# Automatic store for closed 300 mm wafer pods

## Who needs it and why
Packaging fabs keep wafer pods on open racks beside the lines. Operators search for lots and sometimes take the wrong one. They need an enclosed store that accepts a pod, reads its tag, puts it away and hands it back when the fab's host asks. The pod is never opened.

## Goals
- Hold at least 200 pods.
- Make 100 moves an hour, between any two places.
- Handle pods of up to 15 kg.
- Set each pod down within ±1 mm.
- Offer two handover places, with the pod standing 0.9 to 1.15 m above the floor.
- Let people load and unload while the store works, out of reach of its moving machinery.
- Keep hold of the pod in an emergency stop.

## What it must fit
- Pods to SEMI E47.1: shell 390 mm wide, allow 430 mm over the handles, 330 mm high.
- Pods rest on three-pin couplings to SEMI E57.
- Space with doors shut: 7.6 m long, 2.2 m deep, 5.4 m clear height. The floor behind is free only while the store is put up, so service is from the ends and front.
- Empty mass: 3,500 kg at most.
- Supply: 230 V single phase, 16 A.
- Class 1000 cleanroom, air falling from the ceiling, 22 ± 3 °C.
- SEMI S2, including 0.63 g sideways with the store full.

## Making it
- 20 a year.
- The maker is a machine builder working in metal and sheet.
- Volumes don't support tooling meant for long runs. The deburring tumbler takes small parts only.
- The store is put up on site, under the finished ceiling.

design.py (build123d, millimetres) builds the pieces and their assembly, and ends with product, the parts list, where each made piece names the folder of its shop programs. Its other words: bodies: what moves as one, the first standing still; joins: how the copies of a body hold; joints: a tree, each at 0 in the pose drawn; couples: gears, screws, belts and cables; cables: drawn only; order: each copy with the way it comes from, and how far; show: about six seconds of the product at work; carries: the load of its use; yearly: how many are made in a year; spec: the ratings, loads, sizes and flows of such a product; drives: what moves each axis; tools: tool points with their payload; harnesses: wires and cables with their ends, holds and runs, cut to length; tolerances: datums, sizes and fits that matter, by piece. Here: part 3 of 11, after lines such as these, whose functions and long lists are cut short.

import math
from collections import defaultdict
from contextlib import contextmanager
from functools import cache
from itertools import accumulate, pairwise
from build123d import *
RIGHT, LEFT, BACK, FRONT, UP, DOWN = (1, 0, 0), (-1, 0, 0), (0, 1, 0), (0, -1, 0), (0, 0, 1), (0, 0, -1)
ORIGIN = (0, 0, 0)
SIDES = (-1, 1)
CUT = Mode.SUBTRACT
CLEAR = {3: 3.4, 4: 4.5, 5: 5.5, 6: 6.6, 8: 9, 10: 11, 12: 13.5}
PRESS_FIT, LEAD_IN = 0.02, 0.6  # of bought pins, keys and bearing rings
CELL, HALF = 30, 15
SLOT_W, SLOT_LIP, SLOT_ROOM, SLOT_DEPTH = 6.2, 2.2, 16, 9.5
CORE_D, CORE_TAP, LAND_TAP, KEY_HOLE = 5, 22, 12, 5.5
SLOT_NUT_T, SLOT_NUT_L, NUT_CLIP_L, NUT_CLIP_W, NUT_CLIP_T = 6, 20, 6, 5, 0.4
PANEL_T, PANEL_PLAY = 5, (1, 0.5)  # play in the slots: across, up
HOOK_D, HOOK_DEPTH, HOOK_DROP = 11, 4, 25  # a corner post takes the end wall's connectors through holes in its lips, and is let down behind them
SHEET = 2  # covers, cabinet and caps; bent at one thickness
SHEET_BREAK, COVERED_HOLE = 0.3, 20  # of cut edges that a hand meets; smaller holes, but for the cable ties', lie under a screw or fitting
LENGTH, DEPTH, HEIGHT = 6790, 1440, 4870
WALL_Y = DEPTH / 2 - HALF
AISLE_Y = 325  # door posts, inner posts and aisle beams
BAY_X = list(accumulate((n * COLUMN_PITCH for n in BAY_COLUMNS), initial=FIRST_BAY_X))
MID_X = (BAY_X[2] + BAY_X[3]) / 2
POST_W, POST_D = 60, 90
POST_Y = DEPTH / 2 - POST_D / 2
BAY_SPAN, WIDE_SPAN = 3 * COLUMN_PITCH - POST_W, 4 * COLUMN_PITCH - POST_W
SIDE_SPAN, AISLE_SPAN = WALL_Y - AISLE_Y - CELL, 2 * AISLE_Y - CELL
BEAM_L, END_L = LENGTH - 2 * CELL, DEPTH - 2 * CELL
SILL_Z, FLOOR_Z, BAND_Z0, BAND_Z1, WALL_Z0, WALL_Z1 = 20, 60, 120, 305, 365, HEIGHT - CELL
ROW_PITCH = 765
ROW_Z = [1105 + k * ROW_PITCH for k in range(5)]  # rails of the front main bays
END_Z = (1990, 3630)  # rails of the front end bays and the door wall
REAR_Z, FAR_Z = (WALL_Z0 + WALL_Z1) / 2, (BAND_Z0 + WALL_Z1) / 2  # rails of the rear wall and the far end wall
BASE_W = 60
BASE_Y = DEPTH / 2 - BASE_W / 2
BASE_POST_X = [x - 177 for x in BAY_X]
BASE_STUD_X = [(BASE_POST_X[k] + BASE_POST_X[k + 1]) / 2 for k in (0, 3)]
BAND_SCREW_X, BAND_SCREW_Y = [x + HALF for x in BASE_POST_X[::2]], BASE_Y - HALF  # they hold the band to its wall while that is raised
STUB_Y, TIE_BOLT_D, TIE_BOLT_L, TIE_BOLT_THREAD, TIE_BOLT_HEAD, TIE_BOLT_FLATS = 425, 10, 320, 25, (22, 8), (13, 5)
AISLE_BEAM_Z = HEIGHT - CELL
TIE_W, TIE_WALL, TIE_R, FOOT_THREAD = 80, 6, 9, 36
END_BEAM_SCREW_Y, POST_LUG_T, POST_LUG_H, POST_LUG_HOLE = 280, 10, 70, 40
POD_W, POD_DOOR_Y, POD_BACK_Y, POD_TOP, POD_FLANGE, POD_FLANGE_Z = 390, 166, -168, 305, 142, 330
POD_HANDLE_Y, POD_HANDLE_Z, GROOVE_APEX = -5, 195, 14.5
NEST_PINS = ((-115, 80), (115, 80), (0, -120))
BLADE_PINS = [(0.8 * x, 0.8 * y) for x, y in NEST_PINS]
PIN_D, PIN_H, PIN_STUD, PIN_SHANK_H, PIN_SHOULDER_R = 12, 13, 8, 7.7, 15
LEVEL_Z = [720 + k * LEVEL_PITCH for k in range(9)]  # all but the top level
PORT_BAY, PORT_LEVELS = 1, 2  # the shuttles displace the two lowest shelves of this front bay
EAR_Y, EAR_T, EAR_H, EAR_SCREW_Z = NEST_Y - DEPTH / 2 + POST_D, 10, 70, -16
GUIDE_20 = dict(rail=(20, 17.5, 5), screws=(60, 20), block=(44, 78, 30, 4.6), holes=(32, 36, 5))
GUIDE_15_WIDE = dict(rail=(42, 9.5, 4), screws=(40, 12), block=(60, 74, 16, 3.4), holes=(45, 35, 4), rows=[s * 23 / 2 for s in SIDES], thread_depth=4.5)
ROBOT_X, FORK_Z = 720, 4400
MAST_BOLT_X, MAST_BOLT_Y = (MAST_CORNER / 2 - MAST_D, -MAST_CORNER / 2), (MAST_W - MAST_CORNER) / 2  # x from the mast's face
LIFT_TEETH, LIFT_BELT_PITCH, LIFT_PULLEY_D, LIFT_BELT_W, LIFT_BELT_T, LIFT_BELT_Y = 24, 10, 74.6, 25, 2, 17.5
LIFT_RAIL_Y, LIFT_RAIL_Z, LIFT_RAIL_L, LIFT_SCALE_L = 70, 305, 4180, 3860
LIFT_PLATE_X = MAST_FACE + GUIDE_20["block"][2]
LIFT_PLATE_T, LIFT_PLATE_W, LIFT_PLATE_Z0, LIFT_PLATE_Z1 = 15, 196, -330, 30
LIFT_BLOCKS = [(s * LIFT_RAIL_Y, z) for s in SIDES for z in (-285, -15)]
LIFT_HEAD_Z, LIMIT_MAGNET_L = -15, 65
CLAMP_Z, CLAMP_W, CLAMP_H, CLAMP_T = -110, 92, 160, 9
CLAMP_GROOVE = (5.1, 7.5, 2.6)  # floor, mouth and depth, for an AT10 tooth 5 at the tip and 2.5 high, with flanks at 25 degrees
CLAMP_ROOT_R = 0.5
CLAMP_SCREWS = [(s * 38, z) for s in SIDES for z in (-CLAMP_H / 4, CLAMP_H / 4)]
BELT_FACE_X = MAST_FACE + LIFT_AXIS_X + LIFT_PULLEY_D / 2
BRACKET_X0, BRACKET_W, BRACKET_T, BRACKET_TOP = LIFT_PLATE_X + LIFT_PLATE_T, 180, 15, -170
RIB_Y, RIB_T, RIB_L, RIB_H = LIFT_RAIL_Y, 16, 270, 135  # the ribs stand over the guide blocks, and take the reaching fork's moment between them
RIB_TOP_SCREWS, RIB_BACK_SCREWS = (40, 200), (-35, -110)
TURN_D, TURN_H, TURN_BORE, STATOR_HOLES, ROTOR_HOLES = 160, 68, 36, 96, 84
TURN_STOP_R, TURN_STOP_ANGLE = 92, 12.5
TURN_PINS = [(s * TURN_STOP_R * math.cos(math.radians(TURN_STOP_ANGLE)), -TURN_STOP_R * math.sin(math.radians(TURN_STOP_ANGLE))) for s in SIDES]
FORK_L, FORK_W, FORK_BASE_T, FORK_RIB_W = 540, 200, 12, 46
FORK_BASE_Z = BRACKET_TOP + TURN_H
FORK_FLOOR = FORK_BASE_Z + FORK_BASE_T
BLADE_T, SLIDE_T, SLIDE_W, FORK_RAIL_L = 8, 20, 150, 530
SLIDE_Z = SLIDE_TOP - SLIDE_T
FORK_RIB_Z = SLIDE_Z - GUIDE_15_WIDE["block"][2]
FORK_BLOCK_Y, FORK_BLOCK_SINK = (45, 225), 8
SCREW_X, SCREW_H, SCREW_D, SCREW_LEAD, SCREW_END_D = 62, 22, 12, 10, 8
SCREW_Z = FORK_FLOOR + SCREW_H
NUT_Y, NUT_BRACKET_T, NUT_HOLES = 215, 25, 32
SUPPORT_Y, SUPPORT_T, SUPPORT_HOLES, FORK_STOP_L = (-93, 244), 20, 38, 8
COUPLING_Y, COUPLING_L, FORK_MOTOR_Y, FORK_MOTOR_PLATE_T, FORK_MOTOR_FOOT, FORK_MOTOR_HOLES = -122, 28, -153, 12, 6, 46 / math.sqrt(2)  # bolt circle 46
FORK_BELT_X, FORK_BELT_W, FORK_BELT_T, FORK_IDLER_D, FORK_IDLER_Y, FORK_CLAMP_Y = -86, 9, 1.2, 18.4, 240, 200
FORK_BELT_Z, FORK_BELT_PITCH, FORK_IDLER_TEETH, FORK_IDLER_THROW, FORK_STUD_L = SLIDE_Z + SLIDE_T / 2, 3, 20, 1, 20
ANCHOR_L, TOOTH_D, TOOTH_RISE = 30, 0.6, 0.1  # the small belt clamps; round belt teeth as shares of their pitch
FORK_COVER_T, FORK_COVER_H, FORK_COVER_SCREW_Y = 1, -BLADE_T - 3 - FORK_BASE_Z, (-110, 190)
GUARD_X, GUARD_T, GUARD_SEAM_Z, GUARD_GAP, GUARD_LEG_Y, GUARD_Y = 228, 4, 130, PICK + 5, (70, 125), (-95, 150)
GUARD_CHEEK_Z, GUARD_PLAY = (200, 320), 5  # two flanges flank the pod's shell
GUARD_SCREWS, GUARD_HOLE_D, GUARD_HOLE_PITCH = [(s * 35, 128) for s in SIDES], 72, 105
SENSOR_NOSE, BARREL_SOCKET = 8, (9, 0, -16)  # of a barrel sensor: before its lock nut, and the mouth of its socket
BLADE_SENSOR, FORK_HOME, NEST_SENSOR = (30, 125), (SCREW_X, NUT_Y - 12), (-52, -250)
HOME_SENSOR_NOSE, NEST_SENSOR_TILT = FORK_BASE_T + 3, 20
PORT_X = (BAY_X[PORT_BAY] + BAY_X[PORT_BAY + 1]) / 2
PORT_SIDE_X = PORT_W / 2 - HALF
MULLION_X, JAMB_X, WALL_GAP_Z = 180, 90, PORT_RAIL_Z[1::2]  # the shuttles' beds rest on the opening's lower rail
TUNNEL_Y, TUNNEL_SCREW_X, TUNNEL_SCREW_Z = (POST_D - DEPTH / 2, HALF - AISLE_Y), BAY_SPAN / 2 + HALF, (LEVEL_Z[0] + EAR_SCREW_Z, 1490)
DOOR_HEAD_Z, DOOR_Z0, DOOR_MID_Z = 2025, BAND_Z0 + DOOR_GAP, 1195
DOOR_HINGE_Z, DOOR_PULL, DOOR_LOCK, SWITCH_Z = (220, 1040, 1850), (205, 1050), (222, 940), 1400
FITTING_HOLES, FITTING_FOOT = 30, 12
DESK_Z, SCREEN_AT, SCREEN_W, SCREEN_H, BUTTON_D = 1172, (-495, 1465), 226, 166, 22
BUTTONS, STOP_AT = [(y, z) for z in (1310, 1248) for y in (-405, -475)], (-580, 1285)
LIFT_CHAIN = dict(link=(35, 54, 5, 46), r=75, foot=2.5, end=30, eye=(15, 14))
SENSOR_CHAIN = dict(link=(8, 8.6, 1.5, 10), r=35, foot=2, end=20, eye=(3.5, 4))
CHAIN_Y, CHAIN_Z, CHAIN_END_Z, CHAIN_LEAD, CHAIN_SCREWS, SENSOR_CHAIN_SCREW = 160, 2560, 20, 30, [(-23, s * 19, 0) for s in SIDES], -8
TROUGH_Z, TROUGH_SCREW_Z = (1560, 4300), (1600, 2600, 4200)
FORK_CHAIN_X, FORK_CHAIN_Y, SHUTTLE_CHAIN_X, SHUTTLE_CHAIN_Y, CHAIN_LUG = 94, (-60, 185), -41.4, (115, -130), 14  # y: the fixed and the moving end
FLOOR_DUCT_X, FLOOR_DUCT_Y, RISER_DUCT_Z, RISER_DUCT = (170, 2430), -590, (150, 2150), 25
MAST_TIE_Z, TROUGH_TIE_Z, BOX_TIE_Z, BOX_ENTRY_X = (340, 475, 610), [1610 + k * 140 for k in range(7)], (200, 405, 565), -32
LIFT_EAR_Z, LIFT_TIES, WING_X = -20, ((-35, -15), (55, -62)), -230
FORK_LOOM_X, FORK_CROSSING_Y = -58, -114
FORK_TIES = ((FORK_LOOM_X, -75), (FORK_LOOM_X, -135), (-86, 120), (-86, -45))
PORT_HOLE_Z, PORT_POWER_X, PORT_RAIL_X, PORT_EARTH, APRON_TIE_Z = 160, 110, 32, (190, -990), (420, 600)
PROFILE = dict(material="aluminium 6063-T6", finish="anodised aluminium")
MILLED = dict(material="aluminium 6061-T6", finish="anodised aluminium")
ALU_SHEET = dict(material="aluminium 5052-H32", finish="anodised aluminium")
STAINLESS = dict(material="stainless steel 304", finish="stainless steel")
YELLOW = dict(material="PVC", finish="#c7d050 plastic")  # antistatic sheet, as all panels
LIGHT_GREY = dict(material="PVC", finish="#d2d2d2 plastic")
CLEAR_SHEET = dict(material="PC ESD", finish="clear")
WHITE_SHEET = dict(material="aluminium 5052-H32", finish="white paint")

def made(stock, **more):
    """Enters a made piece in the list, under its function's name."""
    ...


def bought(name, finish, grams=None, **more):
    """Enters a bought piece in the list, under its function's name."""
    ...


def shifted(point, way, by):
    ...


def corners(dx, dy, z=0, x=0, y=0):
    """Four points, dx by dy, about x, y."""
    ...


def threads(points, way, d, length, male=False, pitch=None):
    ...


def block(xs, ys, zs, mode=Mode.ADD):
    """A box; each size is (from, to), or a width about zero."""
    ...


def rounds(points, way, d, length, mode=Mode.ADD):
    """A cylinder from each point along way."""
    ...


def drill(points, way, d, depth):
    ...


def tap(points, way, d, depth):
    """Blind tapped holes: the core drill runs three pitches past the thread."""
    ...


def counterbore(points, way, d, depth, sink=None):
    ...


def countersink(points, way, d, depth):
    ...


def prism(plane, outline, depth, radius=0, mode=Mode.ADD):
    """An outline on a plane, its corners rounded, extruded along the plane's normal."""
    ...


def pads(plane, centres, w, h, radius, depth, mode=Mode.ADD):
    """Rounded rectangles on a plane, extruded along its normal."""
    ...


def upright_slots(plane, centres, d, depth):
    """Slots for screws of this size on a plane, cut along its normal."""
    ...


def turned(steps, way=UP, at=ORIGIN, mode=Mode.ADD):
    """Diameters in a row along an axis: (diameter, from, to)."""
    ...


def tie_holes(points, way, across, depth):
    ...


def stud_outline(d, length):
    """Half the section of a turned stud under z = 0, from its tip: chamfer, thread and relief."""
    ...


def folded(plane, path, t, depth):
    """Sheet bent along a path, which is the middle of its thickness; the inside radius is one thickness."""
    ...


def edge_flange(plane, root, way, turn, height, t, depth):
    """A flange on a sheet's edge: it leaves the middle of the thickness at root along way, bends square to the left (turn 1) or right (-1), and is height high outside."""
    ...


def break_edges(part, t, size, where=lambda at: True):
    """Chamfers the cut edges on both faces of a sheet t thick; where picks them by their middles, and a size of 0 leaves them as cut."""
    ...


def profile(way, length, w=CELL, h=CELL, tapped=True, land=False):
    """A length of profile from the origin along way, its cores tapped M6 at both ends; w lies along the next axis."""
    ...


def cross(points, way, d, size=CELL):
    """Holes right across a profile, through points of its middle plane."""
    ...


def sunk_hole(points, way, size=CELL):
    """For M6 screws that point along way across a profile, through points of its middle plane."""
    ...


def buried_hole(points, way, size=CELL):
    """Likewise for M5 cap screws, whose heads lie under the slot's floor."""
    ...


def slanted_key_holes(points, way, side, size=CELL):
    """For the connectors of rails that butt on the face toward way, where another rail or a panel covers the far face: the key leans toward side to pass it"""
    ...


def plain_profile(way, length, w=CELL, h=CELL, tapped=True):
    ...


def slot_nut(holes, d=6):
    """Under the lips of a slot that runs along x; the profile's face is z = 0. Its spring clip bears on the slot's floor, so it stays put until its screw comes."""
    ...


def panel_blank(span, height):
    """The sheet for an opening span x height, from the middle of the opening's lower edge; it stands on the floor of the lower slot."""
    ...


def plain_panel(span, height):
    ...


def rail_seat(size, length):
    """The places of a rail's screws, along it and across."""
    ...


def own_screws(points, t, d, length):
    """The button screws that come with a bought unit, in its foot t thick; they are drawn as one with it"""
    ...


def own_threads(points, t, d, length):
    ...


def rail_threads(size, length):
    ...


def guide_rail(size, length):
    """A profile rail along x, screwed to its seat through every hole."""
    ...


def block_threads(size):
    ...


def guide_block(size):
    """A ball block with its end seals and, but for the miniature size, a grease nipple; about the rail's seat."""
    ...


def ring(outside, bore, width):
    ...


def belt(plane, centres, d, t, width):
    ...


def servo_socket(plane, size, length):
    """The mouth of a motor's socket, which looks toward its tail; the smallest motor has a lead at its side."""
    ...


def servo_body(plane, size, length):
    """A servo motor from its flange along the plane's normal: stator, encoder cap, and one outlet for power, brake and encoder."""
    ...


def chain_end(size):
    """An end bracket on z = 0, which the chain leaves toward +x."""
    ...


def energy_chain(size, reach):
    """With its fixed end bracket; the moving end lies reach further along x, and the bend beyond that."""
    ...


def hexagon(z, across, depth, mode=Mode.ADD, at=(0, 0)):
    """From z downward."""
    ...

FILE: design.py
@made(ALU_SHEET)
def make_chain_trough():
    """On the back of the mast; it backs the standing run of the lift's chain."""
    side = CHAIN_Y + LIFT_CHAIN["link"][1] / 2 + 6
    with BuildPart() as part:
        folded(Plane.XY.offset(TROUGH_Z[0]), [(-SHEET / 2, MAST_BOLT_Y - 12), (-SHEET / 2, side), (35, side)], SHEET, TROUGH_Z[1] - TROUGH_Z[0])
        drill([(0, MAST_BOLT_Y, TROUGH_SCREW_Z[0])] + [(0, CHAIN_Y + y, CHAIN_Z + x) for x, y, _ in CHAIN_SCREWS], LEFT, CLEAR[5], SHEET)
        upright_slots(Plane.YZ.offset(-SHEET), [(MAST_BOLT_Y, z) for z in TROUGH_SCREW_Z[1:]], 5, SHEET)
        tie_holes([(0, CHAIN_Y, z) for z in TROUGH_TIE_Z], LEFT, BACK, SHEET)
    return part.part


CHAIN_THREADS = threads(CHAIN_SCREWS, UP, 5, 12)


@bought("cleanroom energy chain 25 x 38, radius 75, 47 links, with fixed end bracket", "black plastic", 1500, material="PA6-GF30", threads=CHAIN_THREADS)
def make_lift_chain():
    return energy_chain(LIFT_CHAIN, FORK_Z + CHAIN_END_Z - CHAIN_Z)


@bought("moving end bracket 25 x 38 with strain relief", "black plastic", 50, material="PA6-GF30", threads=CHAIN_THREADS)
def make_lift_chain_end():
    with BuildPart() as part:
        chain_end(LIFT_CHAIN)
    return part.part


# ================================================================ Lift bracket and turn axis

@made(MILLED)
def make_lift_plate():
    """Its ear takes the chain's moving end."""
    t, w, ear, rib_top = LIFT_PLATE_T, LIFT_PLATE_W / 2, CHAIN_Y + 32, BRACKET_TOP - BRACKET_T
    with BuildPart() as part:
        prism(Plane.YZ, [(-w, LIFT_PLATE_Z0), (w, LIFT_PLATE_Z0), (w, LIFT_EAR_Z), (ear, LIFT_EAR_Z), (ear, LIFT_PLATE_Z1), (-w, LIFT_PLATE_Z1)], t, 10)
        counterbore([(t, u, v) for y, z in LIFT_BLOCKS for u, v, _ in corners(*GUIDE_20["holes"][:2], 0, y, z)], LEFT, 5, t)
        counterbore([(t, y, CLAMP_Z + z) for y, z in CLAMP_SCREWS], LEFT, 6, t)
        counterbore([(0, s * RIB_Y, rib_top + z) for s in SIDES for z in RIB_BACK_SCREWS], RIGHT, 8, t)
        tap([(t / 2, -LIFT_PLATE_W / 2, LIFT_HEAD_Z + s * 8) for s in SIDES], BACK, 4, 10)
        drill([(0, CHAIN_Y + y, CHAIN_END_Z + x) for x, y, _ in CHAIN_SCREWS], RIGHT, CLEAR[5], t)
        tie_holes([(0, y, z) for y, z in LIFT_TIES], RIGHT, UP, t)
    return part.part


@made(MILLED)
def make_belt_spacer():
    t = LIFT_PLATE_X - BELT_FACE_X - LIFT_BELT_T
    with BuildPart() as part:
        pads(Plane.YZ, [(0, 0)], CLAMP_W, CLAMP_H, 3, t)
        drill([(0, y, z) for y, z in CLAMP_SCREWS], RIGHT, CLEAR[6], t)
    return part.part


@made(STAINLESS)
def make_belt_clamp():
    """Grooved AT10: it takes eight teeth of each end of both belts."""
    floor, mouth, depth = CLAMP_GROOVE
    with BuildPart() as part:
        pads(Plane.YZ.offset(-CLAMP_T), [(0, 0)], CLAMP_W, CLAMP_H, 1, CLAMP_T)
        with BuildSketch(Plane.XZ) as grooves:
            with GridLocations(1, LIFT_BELT_PITCH, 1, CLAMP_H // LIFT_BELT_PITCH):
                Polygon((-depth, -floor / 2), (0, -mouth / 2), (0, mouth / 2), (-depth, floor / 2), align=None)
            fillet(grooves.vertices().group_by(Axis.X)[0], CLAMP_ROOT_R)
        extrude(amount=CLAMP_W / 2, both=True, mode=CUT)
        drill([(0, y, z) for y, z in CLAMP_SCREWS], LEFT, 6, CLAMP_T)
        drill([(0, y, z) for y, z in CLAMP_SCREWS], LEFT, CLEAR[6], depth)  # the threads begin under the teeth
    return part.part


@bought("magnetic scale tape 10 x 1.5, 3860 long, self-adhesive", "black plastic", 235)
def make_lift_scale():
    with BuildPart() as part:
        block(10, (-1.5, 0), (0, LIFT_SCALE_L))
    return part.part


@bought("limit magnet 8 x 1.5 x 65 for the read head, self-adhesive", "black plastic", 3)
def make_limit_magnet():
    """Beside the scale, from an end of the lift's range outward."""
    with BuildPart() as part:
        block(8, (-1.5, 0), LIMIT_MAGNET_L)
    return part.part


@bought("magnetic read head 24 V, 5 um, with a limit switch that opens at a magnet, side holder", "black plastic", 90)
def make_lift_read_head():
    with BuildPart() as part:
        block((-7, 20), (-18, 0), 28)
        block((-62, 0), (-18, -4.5), 28)
        drill([(0, 0, s * 8) for s in SIDES], FRONT, CLEAR[4], 18)
    return part.part


@made(MILLED, threads=threads([(-TURN_STOP_R, 0, 0)], DOWN, 10, BRACKET_T))
def make_lift_bracket():
    """About the turn axis, its top on z = 0."""
    with BuildPart() as part:
        block((BRACKET_X0, 0), BRACKET_W, (-BRACKET_T, 0))
        block((WING_X - 20, WING_X + 20), (0, CHAIN_Y + 18), (-BRACKET_T, 0))  # the cables from the chain are tied under this wing
        fillet(part.edges().filter_by(Axis.Z).filter_by_position(Axis.X, WING_X - 20, WING_X + 20), 10)
        tie_holes([(WING_X, CHAIN_Y, 0)], DOWN, BACK, BRACKET_T)
        rounds([ORIGIN], DOWN, BRACKET_W, BRACKET_T)
        drill([ORIGIN], DOWN, TURN_BORE, BRACKET_T)
        drill(corners(STATOR_HOLES, STATOR_HOLES), DOWN, CLEAR[6], BRACKET_T)
        counterbore([(BRACKET_X0 + x, s * RIB_Y, 0) for x in RIB_TOP_SCREWS for s in SIDES], DOWN, 6, BRACKET_T)
        drill([(-TURN_STOP_R, 0, 0)], DOWN, 10, BRACKET_T)
    return part.part


@made(MILLED)
def make_bracket_rib():
    with BuildPart() as part:
        prism(Plane.XZ.offset(-RIB_T / 2), [(0, 0), (0, -RIB_H), (30, -RIB_H), (RIB_L, -20), (RIB_L, 0)], RIB_T, 2)
        tap([(x, 0, 0) for x in RIB_TOP_SCREWS], DOWN, 6, 15)
        tap([(0, 0, z) for z in RIB_BACK_SCREWS], RIGHT, 8, 17)
    return part.part


TURN_SOCKET = (-30, TURN_D / 2 + 20, 17)
TURN_MOTOR = "direct-drive rotary servo motor 230 V 200 W, 14 N m, 42 N m peak, crossed roller bearing for 200 N m of tilt, absolute encoder"


@bought(TURN_MOTOR, "black paint", 4300, threads=threads(corners(STATOR_HOLES, STATOR_HOLES), UP, 6, 12))
def make_turn_motor_stator():
    with BuildPart() as part:
        turned([(TURN_D, 0, TURN_H - 14)])
        pads(Plane.XY.offset(4), [(0, TURN_D / 2 + 10)], 30, 46, 3, 26)
        rounds([TURN_SOCKET], RIGHT, 21, 20)
        turned([(TURN_BORE, 0, 10), (100.1, 10, TURN_H)], mode=CUT)
        drill(corners(STATOR_HOLES, STATOR_HOLES), UP, 6, 12)
    return part.part


@bought(TURN_MOTOR, "steel", 2200, threads=threads(corners(ROTOR_HOLES, ROTOR_HOLES, TURN_H), DOWN, 6, 12))
def make_turn_motor_rotor():
    with BuildPart() as part:
        turned([(100, 10.1, TURN_H), (140, TURN_H - 13.5, TURN_H)])
        drill([ORIGIN], UP, TURN_BORE, TURN_H)
        drill(corners(ROTOR_HOLES, ROTOR_HOLES, TURN_H), DOWN, 6, 12)
    return part.part


@made(STAINLESS, threads=threads([ORIGIN], DOWN, 10, 14, male=True))
def make_turn_stop():
    """The two pins under the fork base meet it just past each end of the turn."""
    top = TURN_H - 3
    with BuildPart() as part:
        with BuildSketch(Plane.XZ):
            Polygon(*stud_outline(10, 14), (8, 0), (8, top - 1), (7, top), (0, top), align=None)
        revolve(axis=Axis.Z)
        for s in SIDES:
            block((s * 6.5, s * 9), 16, (top - 12, top), CUT)  # spanner flats
    return part.part


@bought("ISO2338 8x20", "steel")
def make_stop_pin():
    with BuildPart() as part:
        turned([(8, 0, 20)])
    return part.part


# ================================================================ Telescopic fork

FORK_RAIL_SCREWS = [(x, y - FORK_RAIL_L / 2) for y, x in rail_seat(GUIDE_15_WIDE, FORK_RAIL_L)]
FORK_BLOCK_SCREWS = [(x, y) for at in FORK_BLOCK_Y for x, y, _ in corners(*GUIDE_15_WIDE["holes"][:2], y=at)]
FORK_MOTOR_SCREWS = [(s * FORK_MOTOR_HOLES / 2, 0, s * FORK_MOTOR_HOLES / 2) for s in SIDES]


@made(MILLED)
def make_fork_base():
    t, rib, (_, lead_y, lead_z) = FORK_BASE_T, FORK_RIB_Z - FORK_BASE_Z, servo_socket(*FORK_SERVO)
    with BuildPart() as part:
        pads(Plane.XY, [(0, 0)], FORK_W, FORK_L, 3, t)
        block(FORK_RIB_W, FORK_L, (t, rib))
        pads(Plane.XY, [(-15, 0)], 30 + TURN_BORE, TURN_BORE, 12, rib - 14, CUT)  # the cables leave the motor's bore here
        cross([(0, FORK_CROSSING_Y, t + 8), (0, FORK_MOTOR_Y + lead_y, t + SCREW_H + lead_z)], RIGHT, 10, FORK_RIB_W)
        drill([(FORK_LOOM_X, FORK_HOME[1], 0)], UP, 16, t)
        tie_holes([(x, y, 0) for x, y in FORK_TIES], UP, RIGHT, t)
        tap([(FORK_CHAIN_X, FORK_CHAIN_Y[0] + SENSOR_CHAIN_SCREW, t)], DOWN, 3, 7)
        tap([(x, y, rib) for x, y in FORK_RAIL_SCREWS], DOWN, 4, 10)
        counterbore(corners(ROTOR_HOLES, ROTOR_HOLES, t), DOWN, 6, t)
        drill([(SCREW_X + s * SUPPORT_HOLES / 2, y, 0) for s in SIDES for y in SUPPORT_Y], UP, 5, t)
        drill([(SCREW_X + s * 20, FORK_MOTOR_Y + FORK_MOTOR_PLATE_T + 8, 0) for s in SIDES], UP, 4, t)
        counterbore([(FORK_BELT_X, s * 9 - FORK_CLAMP_Y, 0) for s in SIDES], UP, 4, t)
        drill([(x, y, 0) for x, y in TURN_PINS], UP, 8 - PRESS_FIT, t)
        drill([(*FORK_HOME, 0)], UP, 8, t)
        drill([(x, y, 0) for x, y in GUARD_SCREWS], UP, 6, t)
        drill([(NEST_SENSOR[0] + s * 12, NEST_SENSOR[1], 0) for s in SIDES], UP, 4, t)
        for s in SIDES:
            tap([(s * FORK_W / 2, y, t / 2) for y in FORK_COVER_SCREW_Y], (-s, 0, 0), 4, 8)
    return part.part


FORK_GUIDE = "wide miniature linear guide size 15, stainless, rail 530 with 26 screws M4x12, two sealed blocks"


@bought(FORK_GUIDE, "steel", 1530, threads=rail_threads(GUIDE_15_WIDE, FORK_RAIL_L))
def make_fork_rail():
    return guide_rail(GUIDE_15_WIDE, FORK_RAIL_L)


@bought(FORK_GUIDE, "steel", 215, threads=block_threads(GUIDE_15_WIDE))
def make_fork_block():
    return guide_block(GUIDE_15_WIDE)


@made(MILLED)
def make_middle_slide():
    t = SLIDE_T
    with BuildPart() as part:
        pads(Plane.XY, [(0, 0)], SLIDE_W, FORK_RAIL_L, 6, t)
        pads(Plane.XY.offset(6), [(s * 48, y) for s in SIDES for y in (-160, -40)], 34, 100, 8, t, CUT)  # lightening pockets
        counterbore([(x, y, t) for x, y in FORK_BLOCK_SCREWS], DOWN, 4, t, FORK_BLOCK_SINK)
        counterbore([(SCREW_X + x, NUT_Y - NUT_BRACKET_T / 2, t) for x in (-18, 6)], DOWN, 4, t)
        tap([(x, y, t) for x, y in FORK_RAIL_SCREWS], DOWN, 4, 10)
        tap([(-SLIDE_W / 2, s * FORK_IDLER_Y, t / 2 + FORK_IDLER_THROW) for s in SIDES], RIGHT, 4, 12)
    return part.part


@made(MILLED, threads=threads([(x, y, 0) for x, y in BLADE_PINS], DOWN, 6, BLADE_T))
def make_fork_blade():
    """Its pins take the inner coupling places of SEMI E57; its top is z = 0."""
    edge = [(14, -104), (FORK_W / 2, 48), (FORK_W / 2, 225), (60, FORK_RAIL_L / 2)]
    with BuildPart() as part:
        prism(Plane.XY.offset(-BLADE_T), edge + [(-x, y) for x, y in reversed(edge)], BLADE_T, 8)
        countersink([(x, y, 0) for x, y in FORK_BLOCK_SCREWS] + [(FORK_BELT_X, FORK_CLAMP_Y + s * 9, 0) for s in SIDES], DOWN, 4, BLADE_T)
        drill([(x, y, 0) for x, y in BLADE_PINS], DOWN, 6, BLADE_T)
        drill([(*BLADE_SENSOR, 0)], DOWN, 8, BLADE_T)
        drill([(FORK_CHAIN_X, FORK_CHAIN_Y[1] + SENSOR_CHAIN_SCREW, 0)], DOWN, 3, BLADE_T)
    return part.part


@bought("micro energy chain 5 x 5.6, radius 35, 42 links, with fixed end bracket", "black plastic", 15, material="PA6-GF30")
def make_sensor_chain():
    return energy_chain(SENSOR_CHAIN, FORK_CHAIN_Y[1] - FORK_CHAIN_Y[0])


@bought("moving end bracket 5 x 5.6 with strain relief", "black plastic", 1, material="PA6-GF30")
def make_blade_chain_end():
    with BuildPart() as part:
        chain_end(SENSOR_CHAIN)
    return part.part


def pin_outline(foot):
    """Half the section of a SEMI E57 coupling pin: an R15 shoulder bears at 45 degrees in the pod's groove."""
    with BuildSketch(Plane.XZ) as sketch:
        with BuildLine():
            Polyline((1, PIN_H), (0, PIN_H), *foot, (PIN_D / 2, 0), (PIN_D / 2, PIN_SHANK_H))
            RadiusArc((PIN_D / 2, PIN_SHANK_H), (1, PIN_H), -PIN_SHOULDER_R)
        make_face()
    return sketch.sketch


@made(STAINLESS, threads=threads([ORIGIN], DOWN, 6, PIN_STUD, male=True))
def make_coupling_pin():
    with BuildPart() as part:
        revolve(pin_outline(stud_outline(6, PIN_STUD)), Axis.Z)
        block(1, 6, (-PIN_STUD, 1.5 - PIN_STUD), CUT)  # a screwdriver draws it tight from below
    return part.part

def barrel_sensor(nose):
    with BuildPart() as part:
        turned([(8, -20, nose - SENSOR_NOSE)])
        rounds([BARREL_SOCKET], LEFT, 7, BARREL_SOCKET[0])
        hexagon(-SENSOR_NOSE, 13, 3)
    return part.part


@bought("diffuse photoelectric sensor M8 x 1, short, with lock nut and an M8 socket at its side, 24 V PNP", "stainless steel", 7, threads=threads([ORIGIN], DOWN, 8, SENSOR_NOSE, male=True, pitch=1))
def make_barrel_sensor():
    return barrel_sensor(SENSOR_NOSE)


@bought("inductive sensor M8 x 1, flush, range 2 on all metals, with lock nut and an M8 socket at its side, 24 V PNP", "stainless steel", 9,
        threads=threads([(0, 0, -SENSOR_NOSE)], UP, 8, HOME_SENSOR_NOSE, male=True, pitch=1))
def make_fork_home_sensor():
    """The nut bracket passes 1 over it; the ball screw lies 13 off, far out of its range."""
    return barrel_sensor(HOME_SENSOR_NOSE)


NEST_SENSOR_SCREWS = [(s * 12, 0) for s in SIDES], 4, 4, 12


@bought("laser presence sensor 24 V PNP, background suppression set to 350, on a tilted foot with two screws M4x12", "black plastic", 40, threads=own_threads(*NEST_SENSOR_SCREWS))
def make_nest_sensor():
    """Looks up through a nest's cut-out: a pod's underside lies 120 off at the placing height and 300 at the picking height, the wall 470."""
    tilt = math.radians(NEST_SENSOR_TILT)
    face = Plane((0, -15, 10), x_dir=RIGHT, z_dir=(0, -math.cos(tilt), math.sin(tilt)))
    with BuildPart() as part:
        block(34, 20, (0, 4))
        block(14, 30, (0, 38))
        split(bisect_by=face, keep=Keep.BOTTOM)
        drill([face.from_local_coords((0, v, 0)) for v in (8, 20)], -face.z_dir, 8, 1)
        own_screws(*NEST_SENSOR_SCREWS)
    return part.part


BALL_SCREW = "ground ball screw 12 x 10 with flanged nut and wipers"


@bought(BALL_SCREW, "steel", 310)
def make_fork_screw():
    with BuildPart() as part:
        turned([(SCREW_END_D, COUPLING_Y + 1, SUPPORT_Y[1] + SUPPORT_T / 2), (SCREW_D, SUPPORT_Y[0] + SUPPORT_T / 2, SUPPORT_Y[1] - SUPPORT_T / 2)], BACK)
    return part.part


@bought(BALL_SCREW, "steel", 130)
def make_fork_nut():
    with BuildPart() as part:
        pads(Plane.ZX, [(0, 0)], 26, 42, 8, 8)
        turned([(24, -30, 0)], BACK)
        turned([(SCREW_D + 0.1, -30, 8)], BACK, mode=CUT)
        drill([(s * NUT_HOLES / 2, 0, 0) for s in SIDES], BACK, CLEAR[4], 8)
    return part.part


@made(MILLED)
def make_nut_bracket():
    top = SLIDE_Z - SCREW_Z
    with BuildPart() as part:
        block(48, (-NUT_BRACKET_T, 0), (-18, top))
        drill([ORIGIN], FRONT, 24.1, NUT_BRACKET_T)
        tap([(s * NUT_HOLES / 2, 0, 0) for s in SIDES], FRONT, 4, 10)
        tap([(x, -NUT_BRACKET_T / 2, top) for x in (-18, 6)], DOWN, 4, 8)
    return part.part


@bought("polyurethane stop ring 22 x 8 for a ball screw 12", "black rubber", 3, material="rubber PU")
def make_fork_stop():
    """Grips the screw beside each support; the nut meets it just past each end of the stroke."""
    return ring(22, 0.975 * SCREW_D, FORK_STOP_L)


SCREW_SUPPORT = "ball screw support unit, bore 8, paired angular contact bearings, locking sleeve"


@bought(SCREW_SUPPORT, "blackened steel", 200)
def make_support_housing():
    with BuildPart() as part:
        block(52, SUPPORT_T, (-SCREW_H, 0))
        block(28, SUPPORT_T, (0, 16))
        cross([ORIGIN], BACK, 14.1, SUPPORT_T)
        cross([ORIGIN], BACK, 18.1, 12.1)
        drill([(s * SUPPORT_HOLES / 2, 0, 0) for s in SIDES], DOWN, CLEAR[5], SCREW_H)
    return part.part


@bought(SCREW_SUPPORT, "steel", 25)
def make_support_sleeve():
    with BuildPart() as part:
        turned([(14, -SUPPORT_T / 2, SUPPORT_T / 2), (18, -6, 6)], BACK)
        cross([ORIGIN], BACK, SCREW_END_D, SUPPORT_T)
    return part.part


@bought("disc coupling 20 x 28, bores 8, clamp hubs", "aluminium", 20)
def make_fork_coupling():
    with BuildPart() as part:
        turned([(20, -COUPLING_L / 2, -3), (16, -3, 3), (20, 3, COUPLING_L / 2)], BACK)
        cross([ORIGIN], BACK, SCREW_END_D, COUPLING_L)
    return part.part


@made(MILLED)
def make_fork_motor_bracket():
    t = FORK_MOTOR_PLATE_T
    with BuildPart() as part:
        block(52, (0, t), (-SCREW_H, 21))
        block(52, (t, t + 16), (-SCREW_H, FORK_MOTOR_FOOT - SCREW_H))
        drill([ORIGIN], BACK, 30, t)
        for x, _, z in FORK_MOTOR_SCREWS:
            tap([(x, 0, z)], BACK, 4, 8)
        drill([(s * 20, t + 8, -SCREW_H) for s in SIDES], UP, CLEAR[4], FORK_MOTOR_FOOT)
    return part.part


FORK_SERVO = Plane((0, -5, 0), x_dir=UP, z_dir=FRONT), 40, 90
FORK_MOTOR = "servo motor 230 V 100 W 0.32 N m 3000 rpm, flange 40"


@bought(FORK_MOTOR, "black paint", 450)
def make_fork_motor_case():
    with BuildPart() as part:
        pads(Plane.XZ, [(0, 0)], 40, 40, 3, 5)
        turned([(29.9, -2.5, 0)], FRONT)
        servo_body(*FORK_SERVO)
        drill(FORK_MOTOR_SCREWS, FRONT, CLEAR[4], 5)
        drill([shifted(p, FRONT, 5) for p in FORK_MOTOR_SCREWS], FRONT, 8, 90)
        turned([(SCREW_END_D + 0.1, -2.5, 30)], FRONT, mode=CUT)
    return part.part


@bought(FORK_MOTOR, "steel", 24)
def make_fork_motor_shaft():
    with BuildPart() as part:
        turned([(SCREW_END_D, -30, 30)], FRONT)
    return part.part


FORK_IDLER = "flanged belt idler 3M, 20 teeth, on ball bearings and a hollow eccentric stud 8 for a screw M4"


def eccentric_stud(d, journal, top, across, throw, screw):
    """About its wheel's axis. It is turned by its hexagon to tension the belt, and the screw through it clamps it at any angle."""
    with BuildPart() as part:
        turned([(d, *journal), (d + 3, journal[1], top)])
        hexagon(journal[0], across, journal[0])
        drill([(throw, 0, 0)], UP, screw + 0.2, top)
    return part.part


@bought(FORK_IDLER, "steel", 8)
def make_fork_idler_stud():
    return eccentric_stud(8, (4.4, 17.6), FORK_STUD_L, 13, FORK_IDLER_THROW, 4)


def flanged_wheel(d, width, bore, teeth, pitch):
    """A small wheel for a round-toothed belt, about its middle plane."""
    turned([(d, -width / 2, width / 2)])
    with PolarLocations(d / 2 - TOOTH_RISE * pitch, teeth):
        Cylinder(TOOTH_D * pitch / 2, width, mode=CUT)
    turned([(d + 4, -width / 2 - 1.5, -width / 2), (d + 4, width / 2, width / 2 + 1.5)])
    cross([ORIGIN], UP, bore, width + 3)


def anchor_teeth(pitch):
    """Where a belt's teeth lie along its clamp."""
    count = ANCHOR_L // pitch - 1
    return [(k - (count - 1) / 2) * pitch for k in range(count)]


@bought(FORK_IDLER, "aluminium", 12)
def make_fork_idler():
    with BuildPart() as part:
        flanged_wheel(FORK_IDLER_D, FORK_BELT_W + 1, 8.1, FORK_IDLER_TEETH, FORK_BELT_PITCH)
    return part.part


@bought("timing belt 3M, 9 wide, polyurethane with steel cords", "black rubber", 25, material="rubber PU")
def make_fork_belt():
    return belt(Plane.YZ, 2 * FORK_IDLER_Y, FORK_IDLER_D, FORK_BELT_T, FORK_BELT_W)


def fork_clamp(height):
    """Stands on z = 0; the belt is pushed into its toothed slit from the side, at the height given."""
    edge, teeth_z = -FORK_BELT_W / 2, height + FORK_BELT_T + TOOTH_RISE * FORK_BELT_PITCH
    with BuildPart() as part:
        block(16, ANCHOR_L, (0, height + 6))
        block((edge, 8), ANCHOR_L, (height, height + FORK_BELT_T), CUT)
        drill([(edge, y, teeth_z) for y in anchor_teeth(FORK_BELT_PITCH)], RIGHT, TOOTH_D * FORK_BELT_PITCH, 8 - edge)
        tap([(0, s * 9, 0) for s in SIDES], UP, 4, 10)
    return part.part


@made(MILLED)
def make_base_belt_clamp():
    return fork_clamp(FORK_BELT_Z - FORK_IDLER_D / 2 - FORK_BELT_T - FORK_FLOOR)


@made(MILLED)
def make_blade_belt_clamp():
    return fork_clamp(-BLADE_T - FORK_BELT_Z - FORK_IDLER_D / 2 - FORK_BELT_T)


def fork_cover_holes():
    cross([(0, y, FORK_BASE_T / 2) for y in FORK_COVER_SCREW_Y], RIGHT, CLEAR[4], FORK_W + 4)


@made(STAINLESS)
def make_fork_cover():
    """Round the belt's side and the tail of the fork."""
    x, y = (FORK_W + FORK_COVER_T) / 2, (FORK_L + FORK_COVER_T) / 2
    with BuildPart() as part:
        folded(Plane.XY, [(-x, -FORK_L / 2), (-x, y), (FORK_W / 2, y)], FORK_COVER_T, FORK_COVER_H)
        fork_cover_holes()
    return part.part


@made(STAINLESS)
def make_fork_side_cover():
    with BuildPart() as part:
        block((FORK_W / 2, FORK_W / 2 + FORK_COVER_T), (-FORK_L / 2, FORK_L / 2 + FORK_COVER_T), (0, FORK_COVER_H))
        fork_cover_holes()
    return part.part


def guard_hoop(z, ys):
    """Half the hoop round the carried pod: a plate at the height z from ys[0] to ys[1], and two legs that end at the seam."""
    x = GUARD_X + GUARD_T / 2
    folded(Plane.XZ.offset(-GUARD_LEG_Y[1]), [(-x, GUARD_SEAM_Z), (-x, z + GUARD_T / 2), (x, z + GUARD_T / 2), (x, GUARD_SEAM_Z)], GUARD_T, GUARD_LEG_Y[1] - GUARD_LEG_Y[0])
    block(2 * (GUARD_X - GUARD_T), ys, (z, z + GUARD_T))


@made(WHITE_SHEET)
def make_guard_cradle():
    """Under the fork base, round the path of the turn stop"""
    with BuildPart() as part:
        guard_hoop(FORK_BASE_Z - GUARD_T, (GUARD_LEG_Y[0], GUARD_Y[1]))
        fillet(part.edges().filter_by(Axis.Z).group_by(Axis.Y)[-1], 15)
        drill([(0, 0, FORK_BASE_Z)], DOWN, 2 * TURN_STOP_R + 26, GUARD_T)
        drill([(*FORK_TIES[2], FORK_BASE_Z)], DOWN, 30, GUARD_T)
        drill([(x, y, FORK_BASE_Z) for x, y in GUARD_SCREWS], DOWN, CLEAR[6], GUARD_T)
    return part.part


@made(WHITE_SHEET)
def make_guard_roof(edge_break=SHEET_BREAK):
    """Keeps the carried pod on its pins, and leaves room to lift a stranded one off; the air falls through its holes.
    A full pod begins to tip at 3.3 m/s2 with the head straight, but at 2.85 in mid-turn, where the quick stop's 3 can lean it onto a flange. At a buffer it leans 1.1 degrees onto a flange, and its far groove rises 3 on a pin of 13."""
    z, ys = POD_FLANGE_Z + GUARD_GAP, (GUARD_Y[0], GUARD_LEG_Y[1])
    with BuildPart() as part:
        guard_hoop(z, ys)
        fillet(part.edges().filter_by(Axis.Z).group_by(Axis.Y)[0], 15)
        drill([((k - 1.5) * GUARD_HOLE_PITCH, (sum(ys) + s * GUARD_HOLE_PITCH) / 2, z) for k in range(4) for s in SIDES], UP, GUARD_HOLE_D, GUARD_T)
        low, high = GUARD_CHEEK_Z
        for s in SIDES:
            edge_flange(Plane.XY.offset(low), (s * (GUARD_X + GUARD_T / 2), GUARD_LEG_Y[1]), (0, 1), s, GUARD_X + GUARD_T - POD_W / 2 - GUARD_PLAY, GUARD_T, high - low)
        break_edges(part, GUARD_T, edge_break, lambda at: round(at.Y) != GUARD_LEG_Y[0] and round(at.Z) not in (GUARD_SEAM_Z, low, high))
        break_edges(part, GUARD_T, edge_break, lambda at: round(at.Y) == GUARD_LEG_Y[0])  # the legs' fronts
    return part.part


# ================================================================ The pod: origin on the wafers' axis at the pins' feet, door toward +y

POD = "FOUP for 25 wafers of 300 mm, SEMI E47.1"
POD_DOOR_W, POD_DOOR_H, POD_DOOR_Z = 365, 280, 162


def pod_plan(inset):
    w, back, bulge = POD_W / 2 - 8 - inset, POD_BACK_Y + inset, 62
    with BuildSketch() as sketch:
        with BuildLine():
            Polyline((-w, back + bulge), (-w, POD_DOOR_Y - 20), (w, POD_DOOR_Y - 20), (w, back + bulge))
            ThreePointArc((w, back + bulge), (0, back), (-w, back + bulge))
        make_face()
        fillet(sketch.vertices().group_by(Axis.Y)[0], 45 - inset)
    return sketch.sketch


@bought(POD, "#dedbb4 plastic", 3000, material="PC ESD", prop=True)
def make_pod_shell():
    with BuildPart() as part:
        extrude(Plane.XY.offset(20) * pod_plan(4), POD_TOP - 20, dir=UP)
        fillet(part.edges().group_by(Axis.Z)[-1].sort_by(Axis.Y)[:-1], 22)
        for z in (20, 110, 235):
            extrude(Plane.XY.offset(z) * pod_plan(0), 6, dir=UP)  # ribs round the shell
        pads(Plane.YZ.offset(-POD_W / 2), [(25, POD_HANDLE_Z - 10)], 240, 180, 10, POD_W)  # the handles' seats
        pads(Plane.XZ.offset(-POD_BACK_Y - 25), [(0, 50)], 170, 30, 3, 25)  # card holder
        pads(Plane.XZ.offset(-POD_DOOR_Y), [(0, POD_DOOR_Z)], POD_W, POD_DOOR_H + 22, 20, 26)
        pads(Plane.XY.offset(2), [(0, -5)], 300, 280, 40, 18)
        extrude(Plane.XY.offset(26) * pod_plan(15), POD_TOP - 36, dir=UP, mode=CUT)
        pads(Plane.XZ.offset(-POD_DOOR_Y), [(0, POD_DOOR_Z)], POD_DOOR_W, POD_DOOR_H, 12, 20, CUT)
        for x, y in NEST_PINS:
            groove = Plane((0.7 * x, 0.7 * y, 0), x_dir=(-y, x, 0), z_dir=(x, y, 0))
            prism(groove, [(-GROOVE_APEX, 0), (GROOVE_APEX, 0), (0, GROOVE_APEX)], 0.42 * math.hypot(x, y), mode=CUT)
    return part.part


@bought(POD, "#c8c6a4 plastic", 1000, material="PC ESD", prop=True)
def make_pod_door():
    with BuildPart() as part:
        pads(Plane.XZ, [(0, 0)], POD_DOOR_W, POD_DOOR_H, 12, 20)
        pads(Plane.XZ, [(s * 129, 4.5) for s in SIDES], 5.3, 14, 1, 10, CUT)  # latch key slots
    return part.part


@bought(POD, "#10c020 plastic", 200, material="PC ESD", prop=True)
def make_pod_flange():
    top = POD_FLANGE_Z - POD_TOP
    with BuildPart() as part:
        turned([(190, 0, 5), (90, 5, top - 6)])
        pads(Plane.XY.offset(top - 6), [(0, 0)], POD_FLANGE, POD_FLANGE, 14, 6)
        drill([(0, 0, top)], DOWN, 35, 12)
    return part.part


@bought(POD, "#b83030 plastic", 80, material="PC ESD", prop=True)
def make_pod_handle():
    with BuildPart() as part:
        turned([(150, 0, 13)])
        fillet(part.edges().sort_by(Axis.Z)[-1], 8)
        pads(Plane.XY.offset(3), [(0, 0)], 100, 34, 15, 10, CUT)
    return part.part


# ================================================================ Base band

BAND_H = BAND_Z1 - BAND_Z0
ONE_HOLE, TWO_HOLES = [(0, 0, -SLOT_LIP)], [(s * FITTING_HOLES / 2, 0, -SLOT_LIP) for s in SIDES]


@bought("T-slot nut M6 with spring clip, for slot 6, steel, 20 long", "zinc steel", 12, material="mild steel S235", threads=threads(ONE_HOLE, DOWN, 6, SLOT_NUT_T))
def make_slot_nut():
    return slot_nut(ONE_HOLE)


@bought("T-slot nut M5 with spring clip, for slot 6, steel, 20 long", "zinc steel", 12, material="mild steel S235", threads=threads(ONE_HOLE, DOWN, 5, SLOT_NUT_T))
def make_small_slot_nut():
    return slot_nut(ONE_HOLE, 5)


@bought("double T-slot nut M6 with spring clip, for slot 6, steel, 50 long", "zinc steel", 30, material="mild steel S235", threads=threads(TWO_HOLES, DOWN, 6, SLOT_NUT_T))
def make_double_slot_nut():
    return slot_nut(TWO_HOLES)


@made(PROFILE)
def make_base_beam():
    with BuildPart() as part:
        profile(RIGHT, BEAM_L, BASE_W, BASE_W, tapped=False)
        cross([(x - CELL, 0, 0) for x in BASE_POST_X + BASE_STUD_X], UP, CLEAR[TIE_BOLT_D], BASE_W)
        sunk_hole([(x - CELL, HALF, 0) for x in BAND_SCREW_X], UP, BASE_W)
    return part.part


@made(PROFILE)
def make_base_post():
    """Every other one is screwed to both beams; those between, and the studs, are captive on the panels' edges until the tie bolts come."""
    return plain_profile(UP, BAND_H, BASE_W, BASE_W)


@made(PROFILE)
def make_base_stud():
    return plain_profile(UP, BAND_H, CELL, BASE_W, tapped=False)


@made(dict(material="steel C45", finish="zinc steel"), threads=threads([(0, 0, -TIE_BOLT_L)], UP, TIE_BOLT_D, TIE_BOLT_THREAD, male=True))
def make_tie_bolt():
    """Clamps wall beam, base post and base beam to the sill; its flange bears over the beam's webs."""
    (head_d, head_h), (across, high) = TIE_BOLT_HEAD, TIE_BOLT_FLATS
    with BuildPart() as part:
        turned([(TIE_BOLT_D, -TIE_BOLT_L, 0), (head_d, 0, head_h - high)])
        hexagon(head_h, across, high)
    return part.part


def wall_beam(side):
    """Lies on the base posts and carries the shelf posts."""
    profile(RIGHT, BEAM_L, POST_D, BASE_W)
    cross([(x - CELL, side * (BASE_Y - POST_Y), 0) for x in BASE_POST_X + BASE_STUD_X * (side < 0)], UP, CLEAR[TIE_BOLT_D], BASE_W)
    sunk_hole([(x - CELL + s * HALF, -side * CELL, 0) for x in BAY_X for s in SIDES], UP, BASE_W)
    sunk_hole([(x - CELL, side * (BAND_SCREW_Y - POST_Y), 0) for x in BAND_SCREW_X], DOWN, BASE_W)


@made(PROFILE)
def make_front_wall_beam():
    """The port is bolted to it from the aisle."""
    with BuildPart() as part:
        wall_beam(-1)
        buried_hole([(PORT_X + s * PORT_SIDE_X - CELL, 0, HALF) for s in SIDES], FRONT, POST_D)
    return part.part


@made(PROFILE)
def make_rear_wall_beam():
    with BuildPart() as part:
        wall_beam(1)
        cross([(MID_X - CELL, WALL_Y - POST_Y, 0)], UP, KEY_HOLE, BASE_W)
    return part.part


@made(PROFILE)
def make_end_beam():
    with BuildPart() as part:
        profile(BACK, END_L, BASE_W, CELL)
        buried_hole([(0, END_L / 2 + s * END_BEAM_SCREW_Y, 0) for s in SIDES], DOWN, BASE_W)
        cross([(0, END_L / 2 + s * y, 0) for s in SIDES for y in (AISLE_Y, STUB_Y)], UP, KEY_HOLE, BASE_W)
    return part.part


@made(PROFILE)
def make_low_side_rail():
    return plain_profile(RIGHT, SIDE_SPAN, CELL, BASE_W)


@made(PROFILE)
def make_base_stub():
    return plain_profile(UP, BAND_H)


@made(YELLOW)
def make_near_base_panel():
    return plain_panel(BASE_POST_X[0] - BASE_W / 2 - CELL, BAND_H)


@made(LIGHT_GREY)
def make_rear_base_panel():
    return make_near_base_panel()


@made(CLEAR_SHEET)
def make_base_window():
    """Beside the door; it keeps hands from the carriage."""
    return plain_panel(WALL_Y - STUB_Y - CELL, BAND_H)


@made(YELLOW)
def make_base_panel():
    return plain_panel((BAY_SPAN - CELL) / 2, BAND_H)


@made(YELLOW)
def make_port_base_panel():
    """The port's cables pass it"""
    middle = (BASE_POST_X[PORT_BAY] + BASE_POST_X[PORT_BAY + 1]) / 2
    with BuildPart() as part:
        panel_blank(BAY_SPAN, BAND_H)
        pads(Plane.XY.offset(-PANEL_T / 2), [(PORT_X + PORT_POWER_X / 2 - middle, PORT_HOLE_Z - BAND_Z0)], PORT_POWER_X + 50, 40, 12, PANEL_T, CUT)
    return part.part


@bought("cable trunking 70 x 40 with lid, PVC, 2260 long", "grey plastic", 1200)
def make_floor_duct():
    with BuildPart() as part:
        block(FLOOR_DUCT_X, 70, (0, 40))
        block(FLOOR_DUCT_X, 66, (2, 38), CUT)
        drill([(x, 0, 0) for x in BAY_X[:2]], UP, CLEAR[6], 2)
        drill([(x, 0, 38) for x in BAY_X[:2]], UP, 14, 2)
        block((BAY_X[0] - TIE_W, BAY_X[0] - 20), (10, 35), (0, 38), CUT)  # the port's mains cable enters here
    return part.part


@bought("cable trunking 25 x 25 with lid, PVC, clips into slot 6, 2000 long", "grey plastic", 480, material="PVC")
def make_riser_duct():
    """Its back lies on x = 0."""
    with BuildPart() as part:
        block((0, RISER_DUCT), RISER_DUCT, RISER_DUCT_Z)
        block((1.5, RISER_DUCT - 1.5), RISER_DUCT - 3, RISER_DUCT_Z, CUT)
        for s in SIDES:
            barb = [(0, 2), (0, SLOT_W / 2), (-SLOT_LIP, SLOT_W / 2), (-SLOT_LIP, SLOT_W / 2 + 0.4), (-5, 2)]
            prism(Plane.XY.offset(RISER_DUCT_Z[0]), [(x, s * y) for x, y in barb][::s], RISER_DUCT_Z[1] - RISER_DUCT_Z[0])
        for z in (STOP_AT[1], SCREEN_AT[1] - 50):
            block((1.5, RISER_DUCT), (-RISER_DUCT, 8), (z - 45, z + 20), CUT)  # notched for the operator's panel
    return part.part


@made(YELLOW)
def make_vent_panel():
    """Lets the falling air out at the foot of the rear wall"""
    with BuildPart() as part:
        panel_blank(BAY_SPAN, BAND_H)
        pads(Plane.XY.offset(-PANEL_T / 2), [(145 * (i - 3.5), BAND_H / 2 + 25 * (j - 2)) for i in range(8) for j in range(5)], 125, 8, 3.5, PANEL_T, CUT)
    return part.part


@made(YELLOW)
def make_wide_base_panel():
    return plain_panel(WIDE_SPAN, BAND_H)


@made(YELLOW)
def make_far_base_panel():
    return plain_panel(LENGTH - CELL - BASE_POST_X[-1] - BASE_W / 2, BAND_H)


# ================================================================ Posts: a key reaches each rail's connector through a hole

def shelf_post(rails, more=()):
    """The tapped holes in its land set the shelves' heights, so none can slip."""
    with BuildPart() as part:
        profile(UP, WALL_Z1 - WALL_Z0, POST_W, POST_D, land=True)
        tap([(s * HALF, POST_D / 2, z - WALL_Z0) for s in SIDES for z in (*(level + EAR_SCREW_Z for level in LEVEL_Z), *more)], FRONT, 6, LAND_TAP)
        for way in (LEFT, RIGHT):
            slanted_key_holes([(0, -CELL, z - WALL_Z0) for z in rails], way, BACK, POST_W)
    return part.part


@made(PROFILE)
def make_front_shelf_post():
    return shelf_post((*ROW_Z, *END_Z, *WALL_GAP_Z), TUNNEL_SCREW_Z[1:])


@made(PROFILE)
def make_rear_shelf_post():
    return shelf_post([REAR_Z])


@made(PROFILE)
def make_rear_middle_post():
    with BuildPart() as part:
        profile(UP, WALL_Z1 - WALL_Z0)
        cross([(0, 0, REAR_Z - WALL_Z0)], RIGHT, KEY_HOLE)
        slanted_key_holes([(0, 0, REAR_Z - WALL_Z0)], RIGHT, FRONT)
    return part.part


def corner_post(rails, side=1):
    """rails: the heights of the end wall's rails, which lies toward y = side."""
    profile(UP, HEIGHT - FLOOR_Z, tapped=False)
    cross([(0, 0, z - FLOOR_Z) for z in (BAND_Z1 + HALF, *END_Z, REAR_Z, HEIGHT - HALF)], RIGHT, KEY_HOLE)
    cross([(0, 0, z - FLOOR_Z) for z in (FLOOR_Z + HALF, *rails)], BACK, KEY_HOLE)
    drill([(0, side * HALF, z - HOOK_DROP - FLOOR_Z) for z in rails], (0, -side, 0), HOOK_D, HOOK_DEPTH)


@made(PROFILE)
def make_corner_post():
    with BuildPart() as part:
        corner_post([FAR_Z])
    return part.part


@made(PROFILE)
def make_tower_post():
    with BuildPart() as part:
        corner_post((BAND_Z1 + HALF, DESK_Z, *END_Z))
    return part.part


@made(PROFILE)
def make_cabinet_post():
    with BuildPart() as part:
        corner_post((BAND_Z1 + HALF, *END_Z), -1)
    return part.part


def end_post(rails, last_rail):
    """The aisle lies toward +y; the last rail that crosses it meets a side rail end to end."""
    profile(UP, WALL_Z1 - BAND_Z0)
    cross([(0, 0, z - BAND_Z0) for z in rails], BACK, KEY_HOLE)
    slanted_key_holes([(0, 0, last_rail - BAND_Z0)], BACK, RIGHT)
    cross([(0, 0, AISLE_BEAM_Z - HALF - BAND_Z0)], RIGHT, KEY_HOLE)


@made(PROFILE)
def make_end_post():
    with BuildPart() as part:
        end_post([FAR_Z], FAR_Z)
    return part.part


@made(PROFILE)
def make_hinge_post():
    with BuildPart() as part:
        end_post((BAND_Z1 + HALF, DESK_Z, DOOR_HEAD_Z, *END_Z), END_Z[1])
        buried_hole([(0, 0, z - BAND_Z0) for z in DOOR_HINGE_Z], LEFT)
    return part.part


@made(PROFILE)
def make_latch_post():
    with BuildPart() as part:
        end_post((BAND_Z1 + HALF, DOOR_HEAD_Z, *END_Z), END_Z[1])
    return part.part


@made(PROFILE)
def make_inner_post():
    with BuildPart() as part:
        profile(UP, AISLE_BEAM_Z - CELL - FLOOR_Z)
        sunk_hole([(0, 0, POST_LUG_HOLE)], RIGHT)
    return part.part


# ================================================================ Wall rails and panels

ROW_H, LOW_ROW_H, TOP_ROW_H = ROW_PITCH - CELL, ROW_Z[0] - HALF - WALL_Z0, WALL_Z1 - ROW_Z[-1] - HALF
END_H, END_TOP_H, FAR_H = END_Z[1] - END_Z[0] - CELL, WALL_Z1 - END_Z[1] - HALF, FAR_Z - HALF - BAND_Z0
REAR_H, WALL_GAP_H = REAR_Z - HALF - WALL_Z0, WALL_GAP_Z[1] - WALL_GAP_Z[0] - CELL


@made(PROFILE)
def make_bay_rail():
    return plain_profile(RIGHT, BAY_SPAN)
